## Background
A builder of welding lines for van and bus bodies needs a pinch spot weld gun that a robot carries from spot to spot. It buys 300 a year under a tendered frame contract. One gun has to serve spots that differ in sheet, force and access.

## Goals
- Squeeze with 4.9 kN, at most 5.8 kN, set by program for each spot.
- Weld with up to 20 kA at 12 % duty.
- Reach at least 300 mm from the gun's body to the caps, and open at least 150 mm there.
- Clear an upright flange in the gun's middle plane, up to 130 mm tall and 20 mm thick, that stands 110 to 200 mm behind the spot.
- Open fully within 0.6 s, and stop at any opening between.
- Let the lower cap rise at least 5 mm to a panel that lies high, without the robot's help.
- Open by hand when power has failed.

## Constraints
- Mass: 120 kg at most.
- Size without hoses and water fittings: 1,250 mm long, 260 mm wide, 570 mm high above the robot's face.
- Robot face: ISO 9409-1-125-6-M10.
- Caps: ISO 5821, 16 mm, 20 mm long.
- The line offers a 550 V, 1 kHz weld supply, a spare 460 V servo drive, air at 6 bar, and water with 2 bar between a G3/8 supply and a G1/2 return. The caps need 4 l/min.
- No weld current may pass through the robot or a bearing.
- Spatter and dripping water; the drive's housing to IP65.
- Factory cost: 16,000 euro.
- The maker has lathes, mills, saws, laser cutting, presses, sheet and tube bending, welding and printing. Its suppliers cast, forge, mould, extrude, spin, harden and plate.

The designer's answer:

## What 5.8 kN at the caps asks of the rest

The jaw's moment is 5.8 kN × 392 mm = 2,270 N m. The drive pushes a lever 281 mm above the fulcrum, so it must give 5.8 × 392 / 281 = 8.1 kN, or 6.8 kN for a weld at 4.9 kN. The fulcrum carries both forces: √(8.1² + 5.8²) = 10 kN. This loop closes inside the gun, so the robot doesn't carry it.

A current of 20 kA at 12 % duty heats like 20 × √0.12 = 6.9 kA.

## Where the big pieces go

| Choice | Taken | Alternative | Why it loses |
|---|---|---|---|
| Drive | Servo motor with roller screw | Air cylinder | 8.1 kN at 6 bar needs a 131 mm bore, and a plain cylinder stops only at its ends |
| Its place | Lying above the transformer | Upright on the top plate | 237 + 458 = 695 mm high; 570 allowed |
| Transformer | In the gun's frame | Off the gun, on two 3 m cables of 900 mm² | They drop 2.3 V of the 10 V, and weigh 48 kg |
| Upper arm | Swung out sideways | Straight at the same height | Its underside is 96 mm above the panel; the flange is 130 mm tall |
| Arm blank | Bent tube | Copper block | The lower arm takes 5.7 kg as tube, 16 kg as block |

The cost aim decides the last row. It also keeps the frame to plate and bar, without castings.

The frame encloses the transformer and reaches forward to a 30 mm fulcrum pin. Two rocker plates on that pin hold the lower arm below and the actuator above. The upper jaw turns between them. The transformer's 130 mm flange sets the frame's inside width; two 19 mm plates, the guard, caps and bolt heads bring it to 228 mm.

## Getting force through the fulcrum and lever

Each rocker plate carries half the moment. Its weakest section lies at the two dowel holes for the lower arm's holder: the section modulus there is 21,000 mm³, so it sees 54 MPa, plus the holes' notch effect, still to be worked out. The jaw turns on two graphite-plugged bronze bushes, 30 × 40 mm, at about 4 MPa.

The lever is 14 mm thick. Two 12 mm dowels, 48 mm apart, pass its moment to the jaw's holder: 8.1 kN × 118 mm / 48 mm = 20 kN each. That presses about 120 MPa on the holes of the lever, which is of 42CrMo4. Two links, 11 mm thick, join it to the rod; their bushes carry 8.1 kN / (16 × 15 mm) = 34 MPa.

## Arms that carry load, current and water

Both arms are 50 mm tube with a 20 mm bore. The worst section is at the holder's front edge, 341 mm from the caps: 5,800 × 341 / 11,960 mm³ = 165 MPa. Soft copper would yield there, so arms, heads and adaptors are of a hardening copper grade, aged after bending and welding to a yield of 380 MPa. The grade must still be named, and its fatigue strength set against these stresses.

The upper arm's path leaves the middle plane open from 60 to 235 mm behind the caps. Each arm sits in a slit laminate sleeve, and two laminate pins clock it and set its reach. Two outer screws pinch it; once these are slack and its shunt and water fittings are off, it draws out forward without opening the frame.

Each adaptor's 32 mm shank enters the arm's own bore, with an O-ring and a barrel lock. The upper one has the longer lever, 90 mm, and sees 164 MPa.

## Motor, screw and brake

| | Needed | Available |
|---|---|---|
| Thrust | 8.1 kN | 8.04 kN rated, 14 kN peak |
| Motor torque, 5 mm lead, 80 % efficiency | 8.05 N m | 8 N m rated, 14 N m peak |
| Brake torque, friction ignored | 6.4 N m | 9 N m |

A 10 mm lead would need 16 N m, more than the motor's peak. At 3,500 rpm the 5 mm lead gives 291 mm/s. The jaw uses 121 mm of rod travel, and 31 mm more are left for worn caps and flexing arms.

A pair of angular contact bearings takes the thrust. Four M6 tie rods hold the actuator together: 2 kN each on 20 mm², or 100 MPa before preload.

## Letting the lower cap find the panel

A sprung strut holds the rocker against a stop. Its spring is squeezed by 10.5 mm at 77 N/mm: 810 N, on a lever of 266 mm. When the upper cap lands first, the rocker turns and lifts the lower cap. The 4 mm of strut travel give 4 × 392 / 266 = 5.9 mm at the caps. A screw eases the preload for thin sheet, and a nut locks the float out.

## Materials and processes at 300 a year

| Pieces | Material | Process | What it asks of the shape |
|---|---|---|---|
| Frame plates | Aluminium 6061-T6 | Laser, milled | Flat outlines; sides faced to 19 mm |
| Rocker plates, arm holders | Aluminium 7075-T6 | Laser or block, milled | Bores square to faced sides |
| Lever; links | 42CrMo4; C45 | Laser, ground, reamed | Constant thickness |
| Fulcrum and link pins | 16MnCr5 | Turned, hardened, ground | Grinding stock |
| Arms, upper adaptor | Copper | Bent tube, aged, finished | Straights between bends |
| Lower adaptor, arm heads, bus bars | Copper | Milled | Every face open to a cutter |
| Actuator heads, bearing block | Aluminium 6061-T6 | Milled | Pilot and bearing seat in one set-up |
| Motor tube, rear housing | Aluminium 6063-T6 | Extruded, bored | One section throughout |
| Nose guard | Steel S235 | Laser, rolled | Developable |
| Insulating sleeves, discs, key pins | Phenolic laminate | Turned or milled | Plain rings and pins |
| Water heads, manifold | Brass C360 | Turned, milled | Straight drillings |
| Strut | Mostly steel C45, bronze gland | Turned | Round or hexagon bar |

In steel, the side and bottom plates alone would add 20 kg and take the gun to 126 kg.

Transformer, shunts, motor, roller screw, bearings, brake, resolver, bushes, caps and water fittings are bought.

## Leads, shunts and hoses

Laminated copper shunts of 900 mm² join the bus bars to the arms. Motor and brake share one socket, feedback has another, and both face sideways at the actuator's rear. Inside, plugs let the housing come off. The weld supply plugs straight into the transformer.

One water branch cools bus bars and transformer, the other both caps in turn. Two short hoses between the frame plates have loops that follow the jaw.

## Building it along the pin

Actuator, arms, jaws and transformer are built as units. The transformer goes onto the bottom plate, then the far side plate and the pin; discs, far rocker, lower jaw, upper jaw, actuator and near rocker follow from the near side. The near plate, deck, strut and guard close the gun. For service, caps pull off, adaptors come out after one lock screw, and a nipple on the rod eye greases the screw.

## Check against the brief

- **Force, 5.8 kN:** met for short squeezes, 8.1 of 14 kN peak. It asks slightly more than the motor's continuous rating; 4.9 kN lies within it.
- **20 kA, 12 % duty:** to be tested. The primary heats like 364 A × √0.12 = 126 A, and its socket takes 150 A, the transformer 129 A. But the shunts carry 7.7 A/mm² and the upper bus bar's tongue 11.5 A/mm², with no water of their own. Their heating must be worked out before release; if too hot, they need more section or water.
- **Reach:** met, 331 ≥ 300 mm to the guard.
- **Opening:** met, 165 ≥ 150 mm measured upright.
- **Upright flange:** met; the closed gun is open from 60 to 235 mm behind the caps, at any height above the panel, and 110 to 200 is needed.
- **Opening in 0.6 s:** 0.42 s at full speed; with ramps, to be tested.
- **Any opening, force by program:** met by the servo drive, if the line's spare one gives 13 A at peak and reads a resolver; the buyer must confirm this.
- **Float:** met, 5.9 ≥ 5 mm.
- **Opening by hand:** met, but slow. The rear cover comes off, and a 7 mm socket turns the screw against the brake, 7 mm at the caps a turn.
- **Mass:** met, 106.6 ≤ 120 kg.
- **Size:** met, 1,115 × 228 × 510 mm, within 1,250 × 260 × 570.
- **Robot face, caps, water ports:** met, with six M10 on 125 mm, 16 × 20 mm, G3/8 and G1/2.
- **Cap water, 4 l/min at 2 bar:** missed by estimate, 3.6 l/min; about 2.5 bar would give 4. To be tested. Before release, the tubes that feed the caps inside arms and adaptors must get a wider bore without choking the return that runs round them, until the branch passes 4 l/min at 2 bar: it has to lose 1 − (3.6 / 4)² = 19 % less pressure at the same flow. The model still has these tubes with the narrower bore.
- **No current through bearings or robot:** the arm sleeves and key pins provide this; insulation to be tested. The steel strut bridges the rocker's own insulation, so there is no second barrier. The sleeves end flush with the holders, where spatter need bridge only 2 mm; they must stand out further.
- **IP65, spatter and dripping water:** O-rings, gaskets and the nose guard are provided; to be tested. The joint between rod guide and front head still needs a seal.
- **Cost:** not costed; quotes and work times have yet to be summed against 16,000 euro. Bent arms, plate construction and bought units serve it.

Other trade-offs: the panel feels about 550 N before the second cap lands, and up to 760 N at full float, before the rocker's weight is counted. The green jumper hose bends to an estimated 34 mm radius with the jaw wide open, about half of what such hose commonly allows. It must get a longer loop or a more flexible hose, and its life needs a test.

design.py (build123d, millimetres) builds the pieces and their assembly, and ends with product, the parts list, where each made piece names the folder of its shop programs. Its other words: bodies: what moves as one, the first standing still; joins: how the copies of a body hold; joints: a tree, each at 0 in the pose drawn; flexible: thin and springy; stops: copies that meet at the end of a range; loops: pins that close a linkage; couples: gears, screws, belts and cables; springs: their two ends; cables: drawn only; order: each copy with the way it comes from, and how far; show: about six seconds of the product at work; stands: false if it is held, hung or bolted down; mounted: what a wall, door or bench holds; part_of: the larger machine; yearly: how many are made in a year; spec: the ratings, loads, sizes and flows of such a product; drives: what moves each axis; tools: tool points with their payload; unit: two parts of one bought reducer or screw; tolerances: datums, sizes and fits that matter, by piece. Part 1 of 5:

FILE: design.py
from functools import cache
from math import atan2, cos, degrees, hypot, pi, radians, sin, sqrt, tan
from typing import NamedTuple

from build123d import *


# Stations are measured from the fulcrum: x to the rear, z up. "Near" is the -y side, "far" the +y side.
# Sizes of the moving jaw are those with the caps closed.

# ---------------------------------------------------------------- axes
FULCRUM_HEIGHT = 179
REACH, TIP_Z = 392, 4
JAW_OPEN, JAW_TRAVEL = 14, 25
ROD_Z = 281
LEVER_PIN = (-34, ROD_Z)
LINK_LENGTH = 100
SCREW_LEAD = 5
STRUT_TOP, STRUT_FOOT = (125, 237), (291, 123)
FLOAT_TRAVEL = 4
UPPER_ARM_Z, LOWER_ARM_Z = 125, -80

# ---------------------------------------------------------------- frame
PLATE_T, EDGE_BREAK = 19, 1  # side and rocker plates are faced from 20 plate, since they stack up on the fulcrum pin
FRAME_IN = 65
FRAME_OUT = FRAME_IN + PLATE_T
FRAME_TOP, FRAME_BOTTOM, FRAME_FRONT, FRAME_REAR = 49, -128, 221, 590
NOSE_X, NOSE_BOTTOM = -30, -36
WINDOW_FRONT, WINDOW_REAR, WINDOW_TOP, WINDOW_BOTTOM, WINDOW_R = 320, 484, 20, -100, 18
REAR_NOTCH_X = 527
HOSE_PORT, HOSE_PORT_D = (205, 20), 28
SIDE_MOUNT_X, SIDE_MOUNT_Z, SIDE_MOUNT_STEP = (300, 504), 3.6, 25.4
THROUGH_BOLTS = [(261, 12), (261, -91)]
EDGE_SCREW_X = (236, 271, 545, 580)
EDGE_SCREW_Y = FRAME_IN + PLATE_T / 2
TOP_T, TOP_FRONT, TOP_WAIST = 15, 224, 79
WAIST_FRONT, WAIST_REAR = 278, 522
TOP_SLOT_X, TOP_SLOT_L, TOP_SLOT_W = 412, 182, 50
DECK = FRAME_TOP + TOP_T
BOTTOM_T, BOTTOM_REAR, BOTTOM_LUG, BOTTOM_NOTCH_W, BOTTOM_NOTCH_DEPTH, BOTTOM_SPARE = 20, 659, 91, 70, 5, (627, 57)
SOLE = FRAME_BOTTOM - BOTTOM_T
FOOT_SCREWS = [(x, y) for x in (255, 562) for y in (-37, 37)]
# Robot face: ISO 9409-1-125-6-M10. An 80 h7 spigot centres the gun in the flange's 80 H7 recess, and a 10 mm pin clocks it.
FLANGE_PCD, FLANGE_PILOT, FLANGE_PILOT_L, FLANGE_FIT, FLANGE_BORE, FLANGE_PIN_OUT = 125, 80, 6, 0.02, 63, 5.5
ADAPTOR_X, ADAPTOR_L, ADAPTOR_W, ADAPTOR_R, ADAPTOR_T = 402, 236, 132, 8, FULCRUM_HEIGHT + SOLE - FLANGE_PILOT_L
ADAPTOR_SCREWS = [(x, y) for x in (-102, 102) for y in (-45, 45)]
ADAPTOR_DOWELS = [(-102, 0), (102, 0)]
GUARD_T, GUARD_R, GUARD_H, GUARD_REAR, GUARD_CORNER = 3, 28, 122, 74, 24
GUARD_NOTCH_R = 32
GUARD_SCREWS = [(65, -24), (65, 24)]
GUARD_HOLES = [(0, 47), (51, 11)]
LABEL_AT, LABEL_L, LABEL_H, LABEL_R, LABEL_T, LABEL_SCREW_X = (136, -1), 102, 56, 1.5, 1, 46

# ---------------------------------------------------------------- fulcrum
PIN_D, BUSH_D, BUSH_L, BUSH_LEAD = 30, 36, 40, 0.5
RUN_FIT, SIDE_PLAY, BUSH_PRESS, HUB_PRESS, BEARING_PRESS, DOWEL_PRESS = 0.04, 0.25, 0.06, 0.08, 0.02, 0.02
DOWEL_PLAY, DOWEL_POSITION = 0.03, 0.03  # a dowel is pressed into one piece and slips into the other
BUSH_CLOSES = 0.05  # a bush is bored larger by what it closes when it is pressed in
PIVOT_PLAY = 0.1  # the laminate sleeves have this much more, since they swell
DISC_D, DISC_BORE, DISC_T = 60, PIN_D + 0.4, 2
CAP_BASE_D, CAP_TOP_D, CAP_H = 76, 56, 17

# ---------------------------------------------------------------- rocker, holders, lever
ROCKER_OUT = FRAME_IN - DISC_T - SIDE_PLAY
ROCKER_IN = ROCKER_OUT - PLATE_T
JAW_HALF = 51
ROCKER_BOTTOM, ROCKER_END, ROCKER_NECK = -100, 298, 38
ROCKER_WINDOWS = [(185, ROD_Z, 32), (10, 161, 36), (60, 241, 14), (60, 210, 14)]
MOUNT_X, MOUNT_Z = (254, 283), 25
HOLDER_SCREW_X, HOLDER_GAP = 40, 0.5
HOLDER_MOUNT_Z, HOLDER_DOWEL_Z = -88, -71
LOWER_HOLDER_TOP, LOWER_HOLDER_BOTTOM, LOWER_CLAMP_Z = -34, -124, (-45, -114)
UPPER_HOLDER_TOP, UPPER_HOLDER_HUB, UPPER_CLAMP_X, UPPER_CLAMP_Z = 175, 40, (20, HOLDER_SCREW_X), (62, 163)
LOWER_HOLDER_T = ROCKER_IN
UPPER_HOLDER_T = ROCKER_IN - DISC_T - SIDE_PLAY
LEVER_T, LEVER_BOSS_R = 14, 20  # lever and links are ground from plate that is 1 thicker
LEVER_DOWEL_X, LEVER_DOWEL_D, LEVER_DOWEL_L = 24, 12, 50
LINK_T, LINK_W, LINK_PIN_D, LINK_BUSH_D, LINK_BUSH_L, LINK_PLAY, LINK_PRESS = 11, 32, 16, 20, 15, 0.1, 0.04
LINK_IN = LINK_BUSH_L / 2 + LINK_PLAY
LINK_OUT = LINK_IN + LINK_T
LINK_HEAD_D, LINK_HEAD_T, LINK_HEAD_R = 28, 4, 0.8
CLIP_GROOVE_D, CLIP_GROOVE_W, CLIP_T = 12, 1.35, 1.3  # DIN 6799 size 12

# ---------------------------------------------------------------- arms and electrodes
ARM_D = 50
ARM_BORE, SLEEVE_D, SLEEVE_SLIT = 20, 54, 2
KEY_D, KEY_L, KEY_DEPTH, KEY_PITCH, KEY_PLAY = 6, 12, 6, 32, 0.05  # two insulating pins clock each arm in a keyway and set its reach
KEYWAY_FLOOR = ARM_D / 2 - KEY_DEPTH + KEY_L + 0.3
ARM_TAIL_X, TAIL_FLANGE_T = 56, 4
TAIL_NECK_D, SPIGOT_L, SOLDER_GAP, HEAD_SEAT = 30, 12, 0.1, 36
HEAD_L, HEAD_W, HEAD_TOP, HEAD_FOOT = 40, 47, 36, 11
LOCK_D, LOCK_OFFSET, LOCK_Z = 18, 22, 23
SHANK_D, SHANK_PLAY, SHANK_LEAD, SHANK_AF, SHANK_FLAT_L = 32, 0.05, 1, 27, 14
SHANK_FIT = SHANK_D - SHANK_PLAY
# Caps: ISO 5821 F1-16-20, on a 12 mm taper of 1:10, which is cut on the adaptor itself and enters 8 into the cap's socket.
TIP_D, TIP_L, TAPER_D, TAPER_L, NOSE_BORE, NOSE_ROOT_R, NOSE_CHAMFER = 16, 20, 12, 8, 8, 1.5, 1.5
CAP_DEPTH = 9.5
CAP_SEAT = 2  # the cap stands clear of the shoulder, so that its taper seats and a puller gets under it
LOWER_RISE, LOWER_CRANK, LOWER_CRANK_X, LOWER_BEND_R, LOWER_OVERHANG = 45, 24, -69, 80, 73
LOWER_TIP_D, LOWER_TIP_R, LOWER_COLLAR = 22, 15, 4
LOWER_TIP_BORE = 10
UPPER_SWING, UPPER_RETURN, UPPER_SWING_X, UPPER_BEND_R, UPPER_OVERHANG = 40, 34, -106, 80, 90
UPPER_FLAT_WAY, UPPER_FLAT_DEPTH, PLUG_D, PLUG_L = 82, 10, 10, 4.5
UPPER_TIP_D, UPPER_TIP_BEND, UPPER_TIP_R, UPPER_KNEE_Z = 20, 50, 50, 46
WATER_D, WATER_AF, WATER_L, WATER_PORT_Z, WATER_PORT_R, BANJO_D = 45, 41, 40, (12, 28), 20, 16
BANJO_AF, BANJO_HEAD_T, BANJO_COLLAR = 25, 12, 2
BANJO_THREAD, BANJO_L = 14, 59
RING_CORD, RING_DEPTH, RING_GROOVE = 2, 1.6, 2.7  # O-ring grooves
# Pipe threads to ISO 228: diameter and pitch.
G14, G38, G12 = (13.16, 1.337), (16.66, 1.337), (20.96, 1.814)

# ---------------------------------------------------------------- secondary circuit and transformer
SHUNT_T, SHUNT_W, LUG_W, LUG_L, LUG_SCREW_Y, LUG_CAP_H = 18, 50, 56, 33, 21.5, 22
SHUNT_X = ARM_TAIL_X + TAIL_FLANGE_T + SHUNT_T / 2
LEAVES, LEAF_T = 22, 0.75
FOOT_L, FOOT_HOLE, BUS_SCREW_Y = 50, 12, 13
TONGUE_AT, TONGUE_LEAN, TONGUE_T, TONGUE_TOP = (200, 45), 25, 12, 42
PAD_X, PAD_T, WATER_WAY_D = 232, 20, 8
UPPER_BUS_BOTTOM, UPPER_BUS_SCREW_Z = -30, -14
LOWER_BUS_X, LOWER_BUS_TOP, LOWER_BUS_SCREW_Z, LOWER_FOOT_TOP = 193, -48, -60, -72
RETURN_PORT, CROSS_PORT = (207, -97), (205, -129)
TRANSFORMER_Z, TRANSFORMER_W, TRANSFORMER_H, TRANSFORMER_R = -39.5, 122, 161, 14
CASE_X, CASE_BODY_X, CASE_BAND_X, CASE_POTTING_X, CASE_END_X = 240, 282, (392, 424), (528, 535), 591
BOX_L, BOX_WALL, GASKET_T, GASKET_SET, LID_T = 54, 14, 1, 0.8, 5
BOX_X = CASE_END_X + GASKET_SET
LID_X = BOX_X + BOX_L + GASKET_SET
BOX_SCREWS = [(-30, 73.5), (30, 73.5), (-54, -15), (54, -15)]
LID_SCREWS = [(-54, 50), (54, 50), (-38, -73.5), (38, -73.5)]
ENTRY_D, ENTRY_Y, SIGNAL_D, SIGNAL_Y = 32, -48, 16, 36
PRIMARY_D, PRIMARY_RING_D, PRIMARY_RING_T = 36, 44, 4
PRIMARY_BORE, PRIMARY_DEPTH, PRIMARY_PIN_D, PRIMARY_PIN_R = 31, 30, 6, 9  # the pins and their barriers
SIGNAL_HEADER, SIGNAL_HEADER_L, SIGNAL_PLUG_L = (28, -6), 8, 20

# ---------------------------------------------------------------- water manifold
RISER_X, RISER_L, RISER_W, RISER_H, RISER_SCREW_Y = 574, 32, 116, 25, 44
BRACKET_T, MANIFOLD_X, MANIFOLD_W, MANIFOLD_H = 6, 689, 40, 81
MANIFOLD_Z = DECK + RISER_H + BRACKET_T
SUPPLY_Z, RETURN_Z = 18, 55
MANIFOLD_SCREWS = [(-12, -12), (12, 12)]
HOSE_D, JUMPER_D, FITTING_THREAD_L, BARB_L = 17, 13, 7, 18

# ---------------------------------------------------------------- compensator strut
FORK_BASE, FORK_BASE_W, FORK_BASE_T, FORK_EAR_R, FORK_EAR_FOOT, FORK_OUT = (-19, 23), 84, 10, 11, 16, 18
FORK_SCREW, FORK_DOWEL = (13, 33), (-8, 33)
EYE_D, EYE_T, EYE_BORE, EYE_GAP, SPACER_BORE = 25, 14, 12, 14.4, 8.4
FOOT_EYE_L, HEAD_EYE_L, THIN_NUT_T = 53, 27, 6
BARREL_AF, BARREL_L, GLAND_AF, GLAND_HEAD_T = 30, 118, 28, 4
BARREL_TOP = HEAD_EYE_L + 2 * THIN_NUT_T + FLOAT_TRAVEL + GLAND_HEAD_T
BARREL_BORE, GLAND_D, GLAND_L, GLAND_RELIEF, GLAND_ROOT = 23.5, 25, 11, 2.5, 22.8  # the gland's thread
PLUNGER_D, PISTON_L, PLUNGER_TIP = 12, 6, 17
# The spring, 77 N/mm, holds the rocker home with 810 N, 215 N m: twice the rocker's weight in its worst attitude. A screw under the foot eye
# lets its seat back, down to 430 N for thin sheet. The stop nut ends the float; run down onto the gland, it locks the float out.
SPRING_WIRE, SPRING_D, SPRING_COILS, SPRING_FREE, SPRING_L = 4.5, 22.5, 9, 72.5, 62
SPRING_SEAT_T, PRELOAD_SCREW_L, PRELOAD_RANGE = 4, 12, 5
BARREL_DEPTH = GLAND_L + PISTON_L + SPRING_L + SPRING_SEAT_T + PRELOAD_RANGE

# ---------------------------------------------------------------- actuator
GUIDE_X, HEAD_X, FLANGE_X, TUBE_X, BLOCK_X, REAR_X, COVER_X, END_X = 243, 272, 313, 324, 558, 617, 697, 701
BODY_W, BODY_CORNER, TIE_AT, REAR_SCREW_AT = 112, 7, 47.5, 46
TUBE_W, TUBE_NOTCH, TUBE_GROOVES, TUBE_GROOVE_DEPTH = 110, 42, ((19, 24), (31, 37)), 3
CREST_W, GUIDE_H, CREST_H, GUIDE_SCREW = 56, 106, 110, (15, 43)
OVERRIDE_X, OVERRIDE_D, INSERT_X, INSERT_Y = 571, 16, 591, 26
SOCKET_X = 671
# Sockets to MIL-DTL-5015, shells 22 and 20: height on the housing, flange, screw square, front barrel, rear barrel.
FEEDBACK_SOCKET, POWER_SOCKET, SOCKET_PLAY = (20, 41, 31.8, 35, 31.8), (-25, 38, 29.4, 32, 28.6), 0.4
SOCKET_GASKET_T, SOCKET_GASKET_SET = 0.8, 0.6
# The inside of the actuator
RAW_BORE, SEAT_D, SPIGOT_PLAY = 94, 100, 0.06
SCREW_WAY_D = 5.8  # extruded, so to ISO 273 coarse
HEAD_SPIGOT, BLOCK_SPIGOT, COVER_SPIGOT = 12, 8, 6
ROD_D, ROD_BORE, ROD_L, ROD_BUSH_D, ROD_BUSH_X, ROD_BUSH_LENGTHS, WIPER_D, WIPER_T = 32, 22, 261, 38, 252, (40, 30), 40, 7
ROD_PLAY, ROD_EYE_NECK, ROD_EYE_THREAD, ROD_EYE_SHANK, ROD_AF, ROD_FLAT_L = 0.05, 32, 24, 25, 30, 12
SCREW_D, SCREW_X, NUT_D, NUT_L, NUT_THREAD, NUT_NOSE = 20, 326, 42, 60, 27, 15
BUMPER_T, BUMPER_BORE, HEAD_FLOOR_X = 6, 33, ROD_BUSH_X + sum(ROD_BUSH_LENGTHS)
STEADY_BEARING, THRUST_BEARING = (55, 72, 9), (20, 52, 15)
STEADY_FLOAT = 0.5  # the thrust pair locates the rotor; the steady bearing slides in its seat as the housing warms
THRUST_PROUD = 0.5  # the thrust pair stands proud of its seat, so that the retainer, its screws drawn to 1 N m, bears on the outer rings alone
ROTOR_X, ROTOR_END_X, ROTOR_D, ROTOR_BORE, HUB_SPIGOT_D, HUB_SPIGOT_L = 327, 557, 58, 46, 48, 10
HUB_X, HUB_FACE_X, THRUST_X, HUB_NECK_D = ROTOR_END_X - HUB_SPIGOT_L, 576, 582, 31
STATOR_X, STATOR_L, STATOR_BORE, MAGNET_X, MAGNET_L, MAGNET_D = 405, 130, 67, 420, 100, 66
BLOCK_ROOM_D, BLOCK_SHOULDER_D, RETAINER_T, RETAINER_SCREW_R = 74, 44, 5, 33
WIRE_R, WIRE_WAYS, WIRE_HOLE_D = 42.5, (-90, 90), 8
BRAKE_X, BRAKE_D, BRAKE_L, BRAKE_BORE, BRAKE_SCREW_R = REAR_X + BLOCK_SPIGOT, 72, 28, 15, 31
MOUNT_FLANGE_T, MOUNT_CUP_D, MOUNT_L, RESOLVER_D, RESOLVER_L, RESOLVER_BORE, RESOLVER_SCREW_R = 6, 50, 23.5, 37, 16, 10, 21.3
RESOLVER_PROUD, RESOLVER_RING_T, RESOLVER_RING_BORE = 0.5, 3, 33  # the stator stands proud of its mount, so that the ring bears on it alone
RESOLVER_X = BRAKE_X + BRAKE_L + MOUNT_L + RESOLVER_PROUD - RESOLVER_L
TAIL_AF, TAIL_HEX_L = 7, 10
HEADER_R, HEADER_T, HEADER_WIDTHS, HEADER_SPAN, HEADER_EAR_T, HEADER_SCREW_R, HEADER_PLUG_TOP = 41, 9, (15, 18), (-4, 12), 2.5, 30.5, 18
EARTH_R, EARTH_WAY = 42, -64  # the housing's earth screw, on a bare spot of the bearing block beside the brake
ROTOR_KEY, BRAKE_KEY = (6, 22, 565), (5, 14, 637)  # DIN 6885: width, length, station


# ================================================================ geometry
def polar(r, angle, about=(0, 0)):
    return about[0] + r * cos(radians(angle)), about[1] + r * sin(radians(angle))


def swung(point, angle):
    """A point (x, z) of the moving jaw when it is open by that angle."""
    return polar(hypot(*point), degrees(atan2(point[1], point[0])) - angle)


def rod_pin(angle):
    """The station of the rod's link pin when the jaw is open by that angle."""
    x, z = swung(LEVER_PIN, angle)
    return x + sqrt(LINK_LENGTH**2 - (ROD_Z - z) ** 2)


def tongue(along, behind=0):
    """A point (x, z) measured from the leaning face that the upper shunt is bolted to."""
    return polar(behind, -TONGUE_LEAN, polar(along, 90 - TONGUE_LEAN, TONGUE_AT))


def square(x, y):
    return [(a * x, b * y) for a in (-1, 1) for b in (-1, 1)]


def mirrored(half):
    """An outline that is symmetric about X, from its +Y half."""
    return half + [(x, -y, *r) for x, y, *r in reversed(half)]


def four_ways(quarter):
    """An outline that repeats every 90 degrees."""
    return [(c * x - s * y, s * x + c * y, *r) for c, s in ((1, 0), (0, 1), (-1, 0), (0, -1)) for x, y, *r in quarter]


def outline(corners):
    """A sketch from corners (x, y) or (x, y, radius)."""
    with BuildSketch(mode=Mode.PRIVATE) as sketch:
        Polygon(*[c[:2] for c in corners], align=None)
        for radius in {c[2] for c in corners if len(c) > 2}:
            spots = [c for c in corners if c[2:] == (radius,)]
            fillet([v for v in sketch.vertices() if any(hypot(v.X - c[0], v.Y - c[1]) < 1e-4 for c in spots)], radius)
    return sketch.sketch


def half_section(points):
    """The sketch (r, z) that a turned piece is revolved from."""
    return Plane.XZ * Face(Wire.make_polygon([(r, z, 0) for r, z in points]))


def ring_section(bore, outside, z0, z1, lead=0):
    """The half section of a ring, with a lead-in on all four edges."""
    a, b = bore / 2, outside / 2
    if not lead:
        return half_section([(a, z0), (b, z0), (b, z1), (a, z1)])
    return half_section([(a, z0 + lead), (a + lead, z0), (b - lead, z0), (b, z0 + lead), (b, z1 - lead), (b - lead, z1), (a + lead, z1), (a, z1 - lead)])


def bent_path(steps, start=(0, 0), heading=0):
    """A centre line in XY from straights (length) and bends (angle, radius); a positive angle turns left."""
    edges, at = [], start
    for step in steps:
        if isinstance(step, tuple):
            angle, radius = step
            side = 90 if angle > 0 else -90
            centre = polar(radius, heading + side, at)
            middle, end = (polar(radius, heading - side + angle * f, centre) for f in (0.5, 1))
            edges.append(Edge.make_three_point_arc(at, middle, end))
            heading += angle
        else:
            end = polar(step, heading, at)
            edges.append(Edge.make_line(at, end))
        at = end
    return Wire(edges)


def rounded_run(lengths, bends):
    """Straights and bends from the lengths between a centre line's corners."""
    cuts = [0, *(r * tan(radians(abs(a) / 2)) for a, r in bends), 0]
    straights = [length - a - b for length, a, b in zip(lengths, cuts, cuts[1:])]
    return [step for pair in zip(straights, bends) for step in pair] + straights[-1:]


# ================================================================ holes
COARSE = {3: 0.5, 4: 0.7, 5: 0.8, 6: 1, 8: 1.25, 10: 1.5, 12: 1.75, 16: 2}
CLEAR = {3: 3.4, 4: 4.5, 5: 5.5, 6: 6.6, 8: 9, 10: 11, 16: 17.5}
COUNTERBORE = {5: (9.5, 6), 6: (11, 6.5), 8: (14.5, 9), 10: (17.5, 11)}
WASHER = {6: (6.4, 12, 1.6), 8: (8.4, 16, 1.6), 10: (10.5, 20, 2)}
DRILL_POINT, JIG_POINT = 140, 118
UP, DOWN, PLUS_X, MINUS_X, PLUS_Y, MINUS_Y = (0, 0, 1), (0, 0, -1), (1, 0, 0), (-1, 0, 0), (0, 1, 0), (0, -1, 0)


class Hole(NamedTuple):
    kind: str  # drill, tap, ream or bore
    at: tuple
    way: tuple
    d: float
    depth: float
    through: bool
    core: float  # the drill's diameter
    run: float  # the drill's depth
    pitch: float = 0
    seat: tuple = ()  # counterbore: diameter, depth
    lead: float = 0  # chamfer or countersink at the mouth
    point: float = DRILL_POINT


def drill_size(d):
    return round(d * 20) / 20 if d <= 13 else round(d * 4) / 4


def drilled(at, way, d, depth, through=True, seat=(), lead=0):
    return Hole("drill", at, way, d, depth, through, d, depth, seat=seat, lead=lead)


def tapped(at, way, thread, depth, through=False, run=None, seat=()):
    d, pitch = thread if isinstance(thread, tuple) else (thread, COARSE[thread])
    return Hole("tap", at, way, d, depth, through, drill_size(d - pitch), run or depth + (0 if through else 2.5 * pitch), pitch, seat)


def reamed(at, way, d, depth, through=True):
    return Hole("ream", at, way, d, depth, through, drill_size(d - 0.25), depth + (0 if through else 2), lead=0.4)


def bored(at, way, d, depth, through=True, lead=0.5):
    return Hole("bore", at, way, d, depth, through, d, depth, lead=lead)


def hole_shapes(table):
    """What the holes of a table take away."""
    shapes = []
    for h in table:
        r, top = h.d / 2, h.seat[1] if h.seat else 0
        points = [(0, 0)] + ([(h.seat[0] / 2, 0), (h.seat[0] / 2, top)] if h.seat else [])
        points += [(r + h.lead, top), (r, top + h.lead)] if h.lead else [(r, top)]
        points += [(r, h.depth)] + ([(h.core / 2, h.depth), (h.core / 2, h.run)] if h.run > h.depth else [])
        points += [(0, h.run + (0 if h.through or h.kind == "bore" else h.core / 2 / tan(radians(h.point / 2))))]
        shapes.append(Location(Plane(h.at, z_dir=h.way)) * Solid.revolve(half_section(points), 360, Axis.Z))
    return shapes


def face_edges(part, *ends):
    """The outer edges of a plate's bottom (0) or top (-1) face."""
    return [edge for end in ends for edge in part.faces().sort_by(Axis.Z)[end].outer_wire().edges()]


# ================================================================ frame
# Upright plates lie in XY about the fulcrum: X is the gun's x, Y its z, and Z points to the near side.
SIDE_OUTLINE = [
    (NOSE_X, FRAME_TOP, 20), (NOSE_X, NOSE_BOTTOM, 20), (78, NOSE_BOTTOM, 60), (FRAME_FRONT, -74, 25), (FRAME_FRONT, FRAME_BOTTOM),
    (FRAME_REAR, FRAME_BOTTOM), (FRAME_REAR, WINDOW_BOTTOM, 8), (REAR_NOTCH_X, WINDOW_BOTTOM, WINDOW_R),
    (REAR_NOTCH_X, WINDOW_TOP, WINDOW_R), (FRAME_REAR, WINDOW_TOP, 3), (FRAME_REAR, FRAME_TOP),
]
WINDOW_OUTLINE = [(x, z, WINDOW_R) for x, z in ((WINDOW_FRONT, WINDOW_BOTTOM), (WINDOW_REAR, WINDOW_BOTTOM), (WINDOW_REAR, WINDOW_TOP), (WINDOW_FRONT, WINDOW_TOP))]
EARTH_SCREW = (SIDE_MOUNT_X[0], SIDE_MOUNT_Z - SIDE_MOUNT_STEP)
SIDE_EDGE_HOLES = [tapped((x, z, PLATE_T / 2), way, 8, 16) for x in EDGE_SCREW_X for z, way in ((FRAME_TOP, MINUS_Y), (FRAME_BOTTOM, PLUS_Y))]


def side_plate_holes(near):
    face, way = (PLATE_T, DOWN) if near else (0, UP)
    mounts = [(x, SIDE_MOUNT_Z - row * SIDE_MOUNT_STEP) for x in SIDE_MOUNT_X for row in (0, 2, 4)]
    table = [bored((0, 0, face), way, PIN_D, PLATE_T), bored((*HOSE_PORT, face), way, HOSE_PORT_D, PLATE_T)]
    table += [tapped((*at, face), way, 10, PLATE_T, True) for at in mounts]
    table += [reamed((SIDE_MOUNT_X[1], SIDE_MOUNT_Z - 3 * SIDE_MOUNT_STEP, face), way, 10, PLATE_T)]
    table += [tapped((*at, face), way, 6, PLATE_T, True) for at in (*GUARD_SCREWS, EARTH_SCREW)]
    if near:
        table += [tapped((*at, face), way, 10, PLATE_T, True) for at in THROUGH_BOLTS]
        return table + [tapped((LABEL_AT[0] + s * LABEL_SCREW_X, LABEL_AT[1], face), way, 3, 7) for s in (-1, 1)]
    return table + [drilled((*at, face), way, CLEAR[10], PLATE_T) for at in THROUGH_BOLTS]


def side_plate(near):
    with BuildPart() as plate:
        extrude(outline(SIDE_OUTLINE), PLATE_T, dir=UP)
        extrude(outline(WINDOW_OUTLINE), PLATE_T, dir=UP, mode=Mode.SUBTRACT)
        outer = plate.faces().sort_by(Axis.Z)[-1 if near else 0]
        chamfer(outer.edges(), EDGE_BREAK)
        add(hole_shapes(side_plate_holes(near) + SIDE_EDGE_HOLES), mode=Mode.SUBTRACT)
    return plate.part


def make_near_side_plate():
    return side_plate(True)


def make_far_side_plate():
    return side_plate(False)


def waisted(front, rear, wide, narrow, corner, *notch):
    step = wide - narrow
    return mirrored([(front, wide, corner), (WAIST_FRONT, wide), (WAIST_FRONT + step, narrow, 12), (WAIST_REAR - step, narrow, 12), (WAIST_REAR, wide), (rear, wide, corner), *notch])


TOP_OUTLINE = waisted(TOP_FRONT, FRAME_REAR, FRAME_OUT, TOP_WAIST, 5)
TOP_SCREW_HOLES = [drilled((x, s * EDGE_SCREW_Y, TOP_T), DOWN, CLEAR[8], TOP_T) for x in EDGE_SCREW_X for s in (-1, 1)]
TOP_PLATE_HOLES = TOP_SCREW_HOLES + [hole for s in (-1, 1) for hole in (
    tapped((EDGE_SCREW_X[0], s * 37, TOP_T), DOWN, 10, TOP_T, True),
    tapped((STRUT_FOOT[0] + FORK_SCREW[0], s * FORK_SCREW[1], TOP_T), DOWN, 8, TOP_T, True),
    reamed((STRUT_FOOT[0] + FORK_DOWEL[0], s * FORK_DOWEL[1], TOP_T), DOWN, 8 - DOWEL_PRESS, TOP_T),
    tapped((RISER_X, s * RISER_SCREW_Y, TOP_T), DOWN, 10, TOP_T, True),
)]


def make_top_plate():
    with BuildPart() as plate:
        extrude(outline(TOP_OUTLINE), TOP_T, dir=UP)
        with BuildSketch():
            with Locations((TOP_SLOT_X, 0)):
                SlotOverall(TOP_SLOT_L, TOP_SLOT_W)
        extrude(amount=TOP_T, mode=Mode.SUBTRACT)
        chamfer(plate.faces().sort_by(Axis.Z)[-1].edges(), EDGE_BREAK)
        add(hole_shapes(TOP_PLATE_HOLES), mode=Mode.SUBTRACT)
    return plate.part


BOTTOM_OUTLINE = waisted(FRAME_FRONT, BOTTOM_REAR, BOTTOM_LUG, FRAME_OUT, 8,
                         (BOTTOM_REAR, BOTTOM_NOTCH_W / 2 + BOTTOM_NOTCH_DEPTH), (BOTTOM_REAR - BOTTOM_NOTCH_DEPTH, BOTTOM_NOTCH_W / 2, 12))
BOTTOM_SCREW_HOLES = [drilled((x, s * EDGE_SCREW_Y, 0), UP, CLEAR[8], BOTTOM_T) for x in EDGE_SCREW_X for s in (-1, 1)]
BOTTOM_FOOT_HOLES = [drilled((*at, 0), UP, CLEAR[10], BOTTOM_T) for at in FOOT_SCREWS]
BOTTOM_DOWEL_HOLES = [reamed((ADAPTOR_X + x, y, 0), UP, 10 - DOWEL_PRESS, BOTTOM_T) for x, y in ADAPTOR_DOWELS]
BOTTOM_THREADS = [tapped((*at, 0), UP, 10, BOTTOM_T, True) for at in (*[(ADAPTOR_X + x, y) for x, y in ADAPTOR_SCREWS], *mirrored([BOTTOM_SPARE]))]
BOTTOM_PLATE_HOLES = BOTTOM_SCREW_HOLES + BOTTOM_FOOT_HOLES + BOTTOM_DOWEL_HOLES + BOTTOM_THREADS


def make_bottom_plate():
    with BuildPart() as plate:
        extrude(outline(BOTTOM_OUTLINE), BOTTOM_T, dir=UP)
        chamfer(face_edges(plate, 0), EDGE_BREAK)
        add(hole_shapes(BOTTOM_PLATE_HOLES), mode=Mode.SUBTRACT)
    return plate.part


FLANGE_PIN_AT = polar(FLANGE_PCD / 2, 30)
ADAPTOR_SCREW_HOLES = [drilled((*at, 0), UP, CLEAR[10], ADAPTOR_T, seat=COUNTERBORE[10]) for at in ADAPTOR_SCREWS]
ADAPTOR_HOLES = ADAPTOR_SCREW_HOLES + [
    bored((0, 0, -FLANGE_PILOT_L), UP, FLANGE_BORE, ADAPTOR_T + FLANGE_PILOT_L),
    *[reamed((*at, 0), UP, 10 + DOWEL_PLAY, ADAPTOR_T) for at in ADAPTOR_DOWELS],
    reamed((*FLANGE_PIN_AT, 0), UP, 10 - DOWEL_PRESS, ADAPTOR_T),
    *[drilled((*polar(FLANGE_PCD / 2, a), ADAPTOR_T), DOWN, CLEAR[10], ADAPTOR_T, seat=COUNTERBORE[10]) for a in range(0, 360, 60)],
]


def make_robot_adaptor():
    with BuildPart() as plate:
        with BuildSketch():
            RectangleRounded(ADAPTOR_L, ADAPTOR_W, ADAPTOR_R)
        extrude(amount=ADAPTOR_T)
        with BuildSketch():
            Circle((FLANGE_PILOT - FLANGE_FIT) / 2)
        extrude(amount=-FLANGE_PILOT_L)
        chamfer(face_edges(plate, 0), EDGE_BREAK)
        add(hole_shapes(ADAPTOR_HOLES), mode=Mode.SUBTRACT)
    return plate.part


GUARD_SIDE_HOLES = [(0, 0, CLEAR[16]), *[(*at, CLEAR[6]) for at in GUARD_SCREWS], *[(*at, 5) for at in GUARD_HOLES]]
GUARD_FRONT = NOSE_X - GUARD_R


def make_nose_guard():
    with BuildPart() as guard:
        extrude(outline(mirrored([(GUARD_FRONT - GUARD_T, FRAME_OUT + GUARD_T, GUARD_R + GUARD_T), (GUARD_REAR, FRAME_OUT + GUARD_T)])), GUARD_H / 2, dir=UP, both=True)
        extrude(outline(mirrored([(GUARD_FRONT, FRAME_OUT, GUARD_R), (GUARD_REAR, FRAME_OUT)])), GUARD_H / 2, dir=UP, both=True, mode=Mode.SUBTRACT)
        chamfer(guard.edges().filter_by(Axis.Y).group_by(Axis.X)[-1], GUARD_CORNER)
        with BuildSketch(Plane.XZ):
            for x, z, d in GUARD_SIDE_HOLES:
                with Locations((x, z)):
                    Circle(d / 2)
        extrude(amount=FRAME_OUT + GUARD_T, both=True, mode=Mode.SUBTRACT)
        with BuildSketch(Plane.YZ.offset(GUARD_FRONT)):
            with Locations((0, LOWER_ARM_Z), (0, -LOWER_ARM_Z)):
                Circle(GUARD_NOTCH_R)
        extrude(amount=-GUARD_T, mode=Mode.SUBTRACT)
    return guard.part


LABEL_HOLES = [drilled((s * LABEL_SCREW_X, 0, LABEL_T), DOWN, CLEAR[3], LABEL_T) for s in (-1, 1)]


def make_data_plate():
    with BuildPart() as plate:
        with BuildSketch():
            RectangleRounded(LABEL_L, LABEL_H, LABEL_R)
        extrude(amount=LABEL_T)
        add(hole_shapes(LABEL_HOLES), mode=Mode.SUBTRACT)
    return plate.part


# ================================================================ fulcrum
PIN_HOLES = [tapped((0, 0, s * FRAME_OUT), (0, 0, -s), 16, 24) for s in (-1, 1)]


def make_fulcrum_pin():
    r = (PIN_D - RUN_FIT) / 2
    with BuildPart() as pin:
        revolve(half_section([(0, -FRAME_OUT), (r - 1, -FRAME_OUT), (r, 1 - FRAME_OUT), (r, FRAME_OUT - 1), (r - 1, FRAME_OUT), (0, FRAME_OUT)]), Axis.Z)
        add(hole_shapes(PIN_HOLES), mode=Mode.SUBTRACT)
    return pin.part


def make_fulcrum_cap():
    with BuildPart() as cap:
        revolve(half_section([(CLEAR[16] / 2, 0), (CAP_BASE_D / 2, 0), (CAP_BASE_D / 2, 3), (CAP_TOP_D / 2, CAP_H), (CLEAR[16] / 2, CAP_H)]), Axis.Z)
    return cap.part


def bush(bore, outside, length, lead=0.5):
    with BuildPart() as ring:
        revolve(ring_section(bore, outside, 0, length, lead), Axis.Z)
    return ring.part


def pressed_bush(shaft, seat, length, lead=0.5):
    return bush(shaft + BUSH_CLOSES, seat + BUSH_PRESS, length, lead)


def make_pivot_sleeve():
    return pressed_bush(PIN_D + PIVOT_PLAY, BUSH_D, PLATE_T)


def make_fulcrum_bush():
    return pressed_bush(PIN_D, BUSH_D, BUSH_L)


def make_pivot_disc():
    return bush(DISC_BORE, DISC_D, DISC_T, lead=0)


# ================================================================ rocker
ROCKER_OUTLINE = [
    (-JAW_HALF, ROCKER_BOTTOM, 4), (JAW_HALF, ROCKER_BOTTOM, 4), (JAW_HALF, 184, 50), (172, 250, 50), (235, ROD_Z - ROCKER_NECK, 100),
    (ROCKER_END, ROD_Z - ROCKER_NECK, 4), (ROCKER_END, ROD_Z + ROCKER_NECK, 4), (145, ROD_Z + ROCKER_NECK, 110), (-JAW_HALF, 210, 90),
]
ACTUATOR_SCREWS = [(x, ROD_Z + s * MOUNT_Z) for x in MOUNT_X for s in (-1, 1)]
HOLDER_MOUNTS = [(s * HOLDER_SCREW_X, HOLDER_MOUNT_Z) for s in (-1, 1)]
HOLDER_DOWELS = [(s * HOLDER_SCREW_X, HOLDER_DOWEL_Z) for s in (-1, 1)]
ROCKER_HOLES = [
    bored((0, 0, PLATE_T), DOWN, BUSH_D, PLATE_T),
    *[(bored if d > 25 else drilled)((x, z, PLATE_T), DOWN, d, PLATE_T, lead=0.5) for x, z, d in ROCKER_WINDOWS],
    *[drilled((*at, PLATE_T), DOWN, 10.5, PLATE_T) for at in ACTUATOR_SCREWS],
    *[drilled((*at, PLATE_T), DOWN, 8.4, PLATE_T) for at in (*HOLDER_MOUNTS, STRUT_TOP)],
    *[reamed((*at, PLATE_T), DOWN, 10 - DOWEL_PRESS, PLATE_T) for at in HOLDER_DOWELS],
]


def make_rocker_plate():
    with BuildPart() as plate:
        extrude(outline(ROCKER_OUTLINE), PLATE_T, dir=UP)
        chamfer(face_edges(plate, 0, -1), EDGE_BREAK)
        add(hole_shapes(ROCKER_HOLES), mode=Mode.SUBTRACT)
    return plate.part


# A holder half has its split face at Z = 0; side is 1 for the near half and -1 for the far one. The halves are screwed solid on the fulcrum's
# side of the arm, once and for all. On its outer side they stand apart, and the two screws there, which a key reaches on the finished gun, pinch it.
def arm_seat(z):
    return Solid.make_cylinder(SLEEVE_D / 2, 2 * JAW_HALF, Plane((-JAW_HALF, z, 0), z_dir=PLUS_X))


def keyway(z):
    """In the far half: open to the front, so that the arm draws out; its rear end stops the rear pin."""
    with BuildSketch(mode=Mode.PRIVATE) as slot:
        with Locations((KEY_PITCH / 2 - JAW_HALF, z)):
            SlotCenterToCenter(2 * JAW_HALF, KEY_D)
    return slot.sketch


def lower_holder_holes(side):
    t, inward, outward = LOWER_HOLDER_T, (0, 0, -side), (0, 0, side)
    to_seat = t - 20
    table = [tapped((*at, side * t), inward, 8, to_seat, True) for at in HOLDER_MOUNTS]
    table += [reamed((*at, side * t), inward, 10 + DOWEL_PLAY, to_seat) for at in HOLDER_DOWELS]
    for x in (-HOLDER_SCREW_X, HOLDER_SCREW_X):
        if side > 0:
            table += [drilled((x, z, t), inward, CLEAR[8], t, seat=seat) for z, seat in zip(LOWER_CLAMP_Z, (COUNTERBORE[8], ()))]
        else:
            table += [tapped((x, z, -gap), outward, 8, 22) for z, gap in zip(LOWER_CLAMP_Z, (0, HOLDER_GAP))]
    return table


def lower_holder_outline():
    with BuildSketch(mode=Mode.PRIVATE) as sketch:
        with Locations((0, (LOWER_HOLDER_TOP + LOWER_HOLDER_BOTTOM) / 2)):
            RectangleRounded(2 * JAW_HALF, LOWER_HOLDER_TOP - LOWER_HOLDER_BOTTOM, 3)
        Circle(UPPER_HOLDER_HUB + 3, mode=Mode.SUBTRACT)
    return sketch.sketch


def lower_holder(side):
    with BuildPart() as half:
        extrude(lower_holder_outline(), LOWER_HOLDER_T, dir=(0, 0, side))
        with BuildSketch():
            with Locations((0, LOWER_ARM_Z)):
                Rectangle(2 * JAW_HALF, LOWER_ARM_Z - LOWER_HOLDER_BOTTOM, align=(Align.CENTER, Align.MAX))
        extrude(amount=side * HOLDER_GAP, mode=Mode.SUBTRACT)
        add(arm_seat(LOWER_ARM_Z), mode=Mode.SUBTRACT)
        if side < 0:
            extrude(keyway(LOWER_ARM_Z), KEYWAY_FLOOR, dir=DOWN, mode=Mode.SUBTRACT)
        add(hole_shapes(lower_holder_holes(side)), mode=Mode.SUBTRACT)
    return half.part


def make_near_lower_holder():
    return lower_holder(1)


def make_far_lower_holder():
    return lower_holder(-1)


# ================================================================ moving jaw
LEVER_BOTTOM = UPPER_ARM_Z + SLEEVE_D / 2
LEVER_DOWELS = [(s * LEVER_DOWEL_X, UPPER_CLAMP_Z[1]) for s in (-1, 1)]
UPPER_HOLDER_OUTLINE = [
    (-JAW_HALF, 60), (-35, -UPPER_HOLDER_HUB, 34), (35, -UPPER_HOLDER_HUB, 34), (JAW_HALF, 60), (JAW_HALF, UPPER_HOLDER_TOP - 5),
    (JAW_HALF - 5, UPPER_HOLDER_TOP), (5 - JAW_HALF, UPPER_HOLDER_TOP), (-JAW_HALF, UPPER_HOLDER_TOP - 5),
]


def lever_rebate(side):
    """The lever is screwed to the far half; the near half stands clear of it."""
    return LEVER_T / 2 + (2 * HOLDER_GAP if side > 0 else 0)


LEVER_SCREW_HOLE = drilled((0, UPPER_CLAMP_Z[1], -UPPER_HOLDER_T), UP, CLEAR[10], UPPER_HOLDER_T - lever_rebate(-1), seat=COUNTERBORE[10])


def upper_holder_holes(side):
    t, rebate, inward, outward = UPPER_HOLDER_T, lever_rebate(side), (0, 0, -side), (0, 0, side)
    table = [bored((0, 0, 0), outward, BUSH_D, t)] + [LEVER_SCREW_HOLE] * (side < 0)
    table += [reamed((*at, side * rebate), outward, LEVER_DOWEL_D + DOWEL_PLAY, LEVER_DOWEL_L / 2 + 1 - rebate, False) for at in LEVER_DOWELS]
    for half, z, start in zip(UPPER_CLAMP_X, UPPER_CLAMP_Z, (0, rebate)):
        for x in (-half, half):
            if side > 0:
                table += [drilled((x, z, t), inward, CLEAR[10], t - start, seat=COUNTERBORE[10])]
            else:
                table += [tapped((x, z, -start), outward, 10, 28 - start, True, run=t - start)]
    return table


def upper_holder(side):
    with BuildPart() as half:
        extrude(outline(UPPER_HOLDER_OUTLINE), UPPER_HOLDER_T, dir=(0, 0, side))
        with BuildSketch():
            with Locations((0, UPPER_ARM_Z)):
                Rectangle(2 * JAW_HALF, UPPER_HOLDER_TOP - UPPER_ARM_Z, align=(Align.CENTER, Align.MIN))
        extrude(amount=side * lever_rebate(side), mode=Mode.SUBTRACT)
        add(arm_seat(UPPER_ARM_Z), mode=Mode.SUBTRACT)
        if side < 0:
            extrude(keyway(UPPER_ARM_Z), KEYWAY_FLOOR, dir=DOWN, mode=Mode.SUBTRACT)
        add(hole_shapes(upper_holder_holes(side)), mode=Mode.SUBTRACT)
        chamfer([edge for edge in half.faces().sort_by(Axis.Z)[-(side > 0)].edges().filter_by(GeomType.CIRCLE) if abs(edge.radius - BUSH_D / 2) < 0.01], BUSH_LEAD)
    return half.part


def make_near_upper_holder():
    return upper_holder(1)


def make_far_upper_holder():
    return upper_holder(-1)


LEVER_OUTLINE = [
    (-JAW_HALF, LEVER_BOTTOM + 0.5, 2), (JAW_HALF, LEVER_BOTTOM + 0.5, 2), (JAW_HALF, UPPER_HOLDER_TOP, 4), (10, 200, 40),
    (LEVER_PIN[0] + 16, ROD_Z + LEVER_BOSS_R, 19), (LEVER_PIN[0] - LEVER_BOSS_R, ROD_Z + LEVER_BOSS_R, 19), (-JAW_HALF, UPPER_HOLDER_TOP),
]
LEVER_HOLES = [
    bored((*LEVER_PIN, LEVER_T), DOWN, LINK_BUSH_D, LEVER_T),
    *[reamed((*at, LEVER_T), DOWN, LEVER_DOWEL_D - DOWEL_PRESS, LEVER_T) for at in LEVER_DOWELS],
    *[drilled((s * HOLDER_SCREW_X, UPPER_CLAMP_Z[1], LEVER_T), DOWN, 10.5, LEVER_T) for s in (-1, 1)],
    tapped((0, UPPER_CLAMP_Z[1], LEVER_T), DOWN, 10, LEVER_T, True),
]


def make_lever():
    with BuildPart() as lever:
        extrude(outline(LEVER_OUTLINE), LEVER_T, dir=UP)
        add(hole_shapes(LEVER_HOLES), mode=Mode.SUBTRACT)
    return lever.part


LINK_HOLES = [reamed((x, 0, LINK_T), DOWN, LINK_PIN_D, LINK_T)._replace(lead=LINK_HEAD_R) for x in (0, LINK_LENGTH)]


def make_link():
    with BuildPart() as link:
        with BuildSketch():
            with Locations((LINK_LENGTH / 2, 0)):
                SlotCenterToCenter(LINK_LENGTH, LINK_W)
        extrude(amount=LINK_T)
        add(hole_shapes(LINK_HOLES), mode=Mode.SUBTRACT)
    return link.part


LINK_GROOVE_Z = -2 * LINK_OUT - 0.2
LINK_PIN_END = LINK_GROOVE_Z - CLIP_T - 3.5


def make_link_pin():
    """Pressed into the near link, so that it turns only in its bush."""
    r, seat, head = (LINK_PIN_D - RUN_FIT) / 2, (LINK_PIN_D + LINK_PRESS) / 2, LINK_HEAD_D / 2
    with BuildPart() as pin:
        revolve(half_section([
            (0, LINK_PIN_END), (r - 1, LINK_PIN_END), (r, LINK_PIN_END + 1), (r, 0.5 - LINK_T), (seat, 1.5 - LINK_T), (seat, 0),
            (head, 0), (head, LINK_HEAD_T - 1), (head - 1, LINK_HEAD_T), (0, LINK_HEAD_T)]), Axis.Z)
        fillet(pin.edges().filter_by(GeomType.CIRCLE).filter_by_position(Axis.Z, -0.1, 0.1).sort_by(SortBy.RADIUS)[0], LINK_HEAD_R)
        revolve(ring_section(CLIP_GROOVE_D, LINK_PIN_D, LINK_GROOVE_Z - CLIP_GROOVE_W, LINK_GROOVE_Z), Axis.Z, mode=Mode.SUBTRACT)
    return pin.part


def make_link_bush():
    return pressed_bush(LINK_PIN_D, LINK_BUSH_D, LINK_BUSH_L, lead=0.3)


# ================================================================ arms
# Bent pieces start at the origin and run along +X, toward the tips.
CRANK_RUN = LOWER_RISE / tan(radians(LOWER_CRANK))
LOWER_ARM_END = -REACH + LOWER_OVERHANG
LOWER_ARM_STEPS = rounded_run(
    [ARM_TAIL_X - LOWER_CRANK_X, hypot(CRANK_RUN, LOWER_RISE), LOWER_CRANK_X - CRANK_RUN - LOWER_ARM_END],
    [(LOWER_CRANK, LOWER_BEND_R), (-LOWER_CRANK, LOWER_BEND_R)])
SWING_LEG, RETURN_LEG = ((REACH + UPPER_SWING_X) * sin(radians(a)) / sin(radians(UPPER_SWING + UPPER_RETURN)) for a in (UPPER_RETURN, UPPER_SWING))
UPPER_ARM_STEPS = rounded_run(
    [ARM_TAIL_X - UPPER_SWING_X, SWING_LEG, RETURN_LEG - UPPER_OVERHANG],
    [(UPPER_SWING, UPPER_BEND_R), (-UPPER_SWING - UPPER_RETURN, UPPER_BEND_R)])
ELBOW_END = bent_path(UPPER_ARM_STEPS[:-1]) @ 1
ELBOW_CENTRE = polar(UPPER_BEND_R, -90 - UPPER_RETURN, (ELBOW_END.X, ELBOW_END.Y))
UPPER_FLAT = Plane((*polar(UPPER_BEND_R + ARM_D / 2 - UPPER_FLAT_DEPTH, UPPER_FLAT_WAY, ELBOW_CENTRE), 0), x_dir=UP, z_dir=(*polar(1, UPPER_FLAT_WAY), 0))
UPPER_PLUG_HOLE = drilled(tuple(UPPER_FLAT.origin), tuple(-UPPER_FLAT.z_dir), PLUG_D, 10)

ARM_PATHS = [bent_path(LOWER_ARM_STEPS), bent_path(UPPER_ARM_STEPS)]
KEY_HOLES = [[drilled((ARM_TAIL_X + s * KEY_PITCH / 2, -y * ARM_D / 2, -z * ARM_D / 2), (0, y, z), KEY_D, KEY_DEPTH, False)._replace(point=JIG_POINT) for s in (-1, 1)]
             for _, y, z in (DOWN, PLUS_Y)]

# Each arm runs on to its front face and holds the adaptor in its own bore, so no seam lies in the way of the force, the current or the water.
# The head is a saddle that is welded onto the arm's compressed side, and only backs the lock. Its Z runs along the arm, from the saddle's rear.
ARM_HEADS = [Plane(path @ 1, x, path % 1).offset(-HEAD_L) for path, x in zip(ARM_PATHS, (UP, Vector(UP).cross(ARM_PATHS[1] % 1)))]
HEAD_RING_Z = HEAD_L - HEAD_SEAT + 2
HEAD_SOCKET = bored((0, 0, HEAD_L), DOWN, SHANK_D, HEAD_SEAT, False)
LOCK_HOLE = reamed((HEAD_W / 2, LOCK_OFFSET, LOCK_Z), MINUS_X, LOCK_D, HEAD_W)


def on_arm(k, hole):
    """A hole of the head, as it lies in the lower (0) or the upper arm (1)."""
    at, ahead = (ARM_HEADS[k].from_local_coords(point) for point in (hole.at, Vector(hole.at) + Vector(hole.way)))
    return hole._replace(at=tuple(at), way=tuple(ahead - at))


def arm_tube(k):
    head = ARM_HEADS[k]
    with BuildPart(mode=Mode.PRIVATE) as arm:
        with BuildSketch(Plane.YZ):
            Circle(ARM_D / 2)
            Circle(ARM_BORE / 2, mode=Mode.SUBTRACT)
        sweep(path=ARM_PATHS[k])
        with BuildSketch(head):
            with GridLocations(HEAD_W + ARM_D, 0, 2, 1):
                Rectangle(ARM_D, ARM_D)
        extrude(amount=HEAD_L, mode=Mode.SUBTRACT)
        add(hole_shapes([on_arm(k, HEAD_SOCKET), on_arm(k, LOCK_HOLE), *KEY_HOLES[k]]), mode=Mode.SUBTRACT)
        revolve(head * ring_section(0, SHANK_D + 2 * RING_DEPTH, HEAD_RING_Z, HEAD_RING_Z + RING_GROOVE), Axis(head.origin, head.z_dir), mode=Mode.SUBTRACT)
    return arm.part


def make_lower_arm():
    return arm_tube(0)


def make_upper_arm():
    with BuildPart() as arm:
        add(arm_tube(1))
        split(bisect_by=UPPER_FLAT, keep=Keep.BOTTOM)
        add(hole_shapes([UPPER_PLUG_HOLE]), mode=Mode.SUBTRACT)
    return arm.part


def make_key_pin():
    r = (KEY_D - KEY_PLAY) / 2
    with BuildPart() as pin:
        revolve(half_section([(0, 0), (r, 0), (r, KEY_L - 0.5), (r - 0.5, KEY_L), (0, KEY_L)]), Axis.Z)
    return pin.part


def make_arm_plug():
    r = (PLUG_D - SOLDER_GAP) / 2
    with BuildPart() as plug:
        revolve(half_section([(0, -PLUG_L), (r - 0.5, -PLUG_L), (r, 0.5 - PLUG_L), (r, 0), (0, 0)]), Axis.Z)
    return plug.part


SLEEVE_HOLES = [drilled((0, -SLEEVE_D / 2, s * KEY_PITCH / 2), PLUS_Y, CLEAR[KEY_D], (SLEEVE_D - ARM_D) / 2 + 1) for s in (-1, 1)]


def make_arm_sleeve():
    """Its slit and the holes for the key pins lie at the sides, where the weld force doesn't bear."""
    with BuildPart() as sleeve:
        revolve(ring_section(ARM_D, SLEEVE_D, -JAW_HALF, JAW_HALF, 0.4), Axis.Z)
        Box(SLEEVE_SLIT, SLEEVE_D, 2 * JAW_HALF, align=(Align.CENTER, Align.MIN, Align.CENTER), mode=Mode.SUBTRACT)
        add(hole_shapes(SLEEVE_HOLES), mode=Mode.SUBTRACT)
    return sleeve.part


TAIL_L = TAIL_FLANGE_T + SHUNT_T + 0.2
TAIL_BORE = 11
TAIL_THREAD = tapped((0, 0, TAIL_L), DOWN, (BANJO_THREAD, 1.5), 22, run=26, seat=(BANJO_D, 4))


def make_arm_tail():
    spigot, flange, neck = (ARM_BORE - SOLDER_GAP) / 2, ARM_D / 2, TAIL_NECK_D / 2
    with BuildPart() as tail:
        revolve(half_section([
            (TAIL_BORE / 2, -SPIGOT_L), (spigot - 1, -SPIGOT_L), (spigot, 1 - SPIGOT_L), (spigot, 0), (flange, 0), (flange, TAIL_FLANGE_T - 0.5), (flange - 0.5, TAIL_FLANGE_T),
            (neck, TAIL_FLANGE_T), (neck, TAIL_L - 0.5), (neck - 0.5, TAIL_L), (TAIL_BORE / 2, TAIL_L)]), Axis.Z)
        add(hole_shapes([TAIL_THREAD]), mode=Mode.SUBTRACT)
    return tail.part


def arm_head_outline():
    with BuildSketch(mode=Mode.PRIVATE) as sketch:
        add(outline([(-HEAD_W / 2, HEAD_FOOT), (HEAD_W / 2, HEAD_FOOT), (HEAD_W / 2, HEAD_TOP, 2), (-HEAD_W / 2, HEAD_TOP, 2)]))
        Circle(ARM_D / 2, mode=Mode.SUBTRACT)
    return sketch.sketch


def make_arm_head():
    with BuildPart() as head:
        extrude(arm_head_outline(), HEAD_L, dir=UP)
        add(hole_shapes([LOCK_HOLE]), mode=Mode.SUBTRACT)
    return head.part


# The two halves of the barrel lock; a screw draws their scallops against the adaptor's shank.
LOCK_GAP = 1
LOCK_SCREW_HOLE = drilled((0, 0, HEAD_W / 2), DOWN, CLEAR[6], HEAD_W / 2 - LOCK_GAP, seat=COUNTERBORE[6])
LOCK_THREAD = tapped((0, 0, HEAD_W / 2), DOWN, 6, HEAD_W / 2 - LOCK_GAP, True)


def lock_half(hole):
    r, end = (LOCK_D - 0.1) / 2, HEAD_W / 2
    with BuildPart() as half:
        revolve(half_section([(0, LOCK_GAP), (r - 0.4, LOCK_GAP), (r, LOCK_GAP + 0.4), (r, end - 0.4), (r - 0.4, end), (0, end)]), Axis.Z)
        add(hole_shapes([hole]), mode=Mode.SUBTRACT)
        with BuildSketch(Plane.YZ):
            with Locations((-LOCK_OFFSET, 0)):
                Circle(SHANK_FIT / 2)
        extrude(amount=LOCK_D, both=True, mode=Mode.SUBTRACT)
    return half.part


def make_lock_wedge():
    return lock_half(LOCK_SCREW_HOLE)


def make_lock_nut():
    return lock_half(LOCK_THREAD)


# An adaptor's centre line ends at its shoulder. It has a diameter at each joint of that line, and tapers on one straight.
NOSE_L = CAP_SEAT + TAPER_L
LOWER_NOSE = (HEAD_SEAT + LOWER_OVERHANG, TIP_Z - TIP_L - CAP_SEAT - LOWER_ARM_Z - LOWER_RISE)
LOWER_ADAPTOR_STEPS = [HEAD_SEAT + LOWER_COLLAR, *rounded_run([LOWER_OVERHANG - LOWER_COLLAR, LOWER_NOSE[1]], [(90, LOWER_TIP_R)])]
LOWER_ADAPTOR_SIZES = [SHANK_FIT] * 2 + [LOWER_TIP_D] * 3
LOWER_WATER_WAYS = [
    drilled((0, 0, 0), PLUS_X, LOWER_TIP_BORE, LOWER_NOSE[0] - 2.5, False),
    drilled((LOWER_NOSE[0], LOWER_NOSE[1] + NOSE_L, 0), MINUS_Y, NOSE_BORE, LOWER_NOSE[1] + NOSE_L - 1.5, False),
]
SHANK_FLAT_X = HEAD_SEAT + 2 + SHANK_FLAT_L / 2
UPPER_NOSE = (HEAD_SEAT + UPPER_OVERHANG, UPPER_ARM_Z - TIP_Z - TIP_L - CAP_SEAT)
UPPER_DROP = UPPER_ARM_Z - UPPER_KNEE_Z
UPPER_ADAPTOR_STEPS = rounded_run(
    [UPPER_NOSE[0] - UPPER_DROP / tan(radians(UPPER_TIP_BEND)), UPPER_DROP / sin(radians(UPPER_TIP_BEND)), UPPER_NOSE[1] - UPPER_DROP],
    [(UPPER_TIP_BEND, UPPER_TIP_R), (90 - UPPER_TIP_BEND, UPPER_TIP_R)])
UPPER_ADAPTOR_SIZES = [SHANK_FIT] * 3 + [UPPER_TIP_D] * 3


def run_on(steps, length):
    return [*steps[:-1], steps[-1] + length]


def taper_radius(height):
    """The nose's radius at that height over the shoulder."""
    return TAPER_D / 2 - (height - CAP_SEAT) / 20


def adaptor_body(steps, sizes):
    """Shank with a lead-in for the O-ring, tapered body, shoulder and nose."""
    path = bent_path(steps)
    with BuildPart(mode=Mode.PRIVATE) as body:
        for edge, first, last in zip(path.edges(), sizes, sizes[1:]):
            start = Plane(edge @ 0, UP, edge % 0)
            if edge.geom_type == GeomType.LINE:
                revolve(start * half_section([(0, 0), (first / 2, 0), (last / 2, edge.length), (0, edge.length)]), Axis(edge @ 0, edge % 0))
            else:
                sweep(start * Face(Wire.make_circle(first / 2)), edge)
        chamfer(body.faces().filter_by(GeomType.PLANE).sort_by(Axis.X)[0].edges(), SHANK_LEAD)
        chamfer(body.faces().filter_by(GeomType.PLANE).sort_by(Axis.Y)[-1].edges(), NOSE_CHAMFER)
        root = taper_radius(0) + NOSE_ROOT_R
        nose = outline([(0, -1), (root, -1), (root, 0), (taper_radius(0), 0, NOSE_ROOT_R), (taper_radius(NOSE_L), NOSE_L), (0, NOSE_L)])
        revolve(Pos(path @ 1) * nose, Axis(path @ 1, PLUS_Y))
    return body.part


def make_lower_adaptor():
    with BuildPart() as adaptor:
        add(adaptor_body(LOWER_ADAPTOR_STEPS, LOWER_ADAPTOR_SIZES))
        with BuildSketch(Plane.XZ):
            with Locations(*mirrored([(SHANK_FLAT_X, (SHANK_AF + SHANK_D) / 2)])):
                Rectangle(SHANK_FLAT_L, SHANK_D)
        extrude(amount=SHANK_D, both=True, mode=Mode.SUBTRACT)
        add(hole_shapes(LOWER_WATER_WAYS), mode=Mode.SUBTRACT)
    return adaptor.part
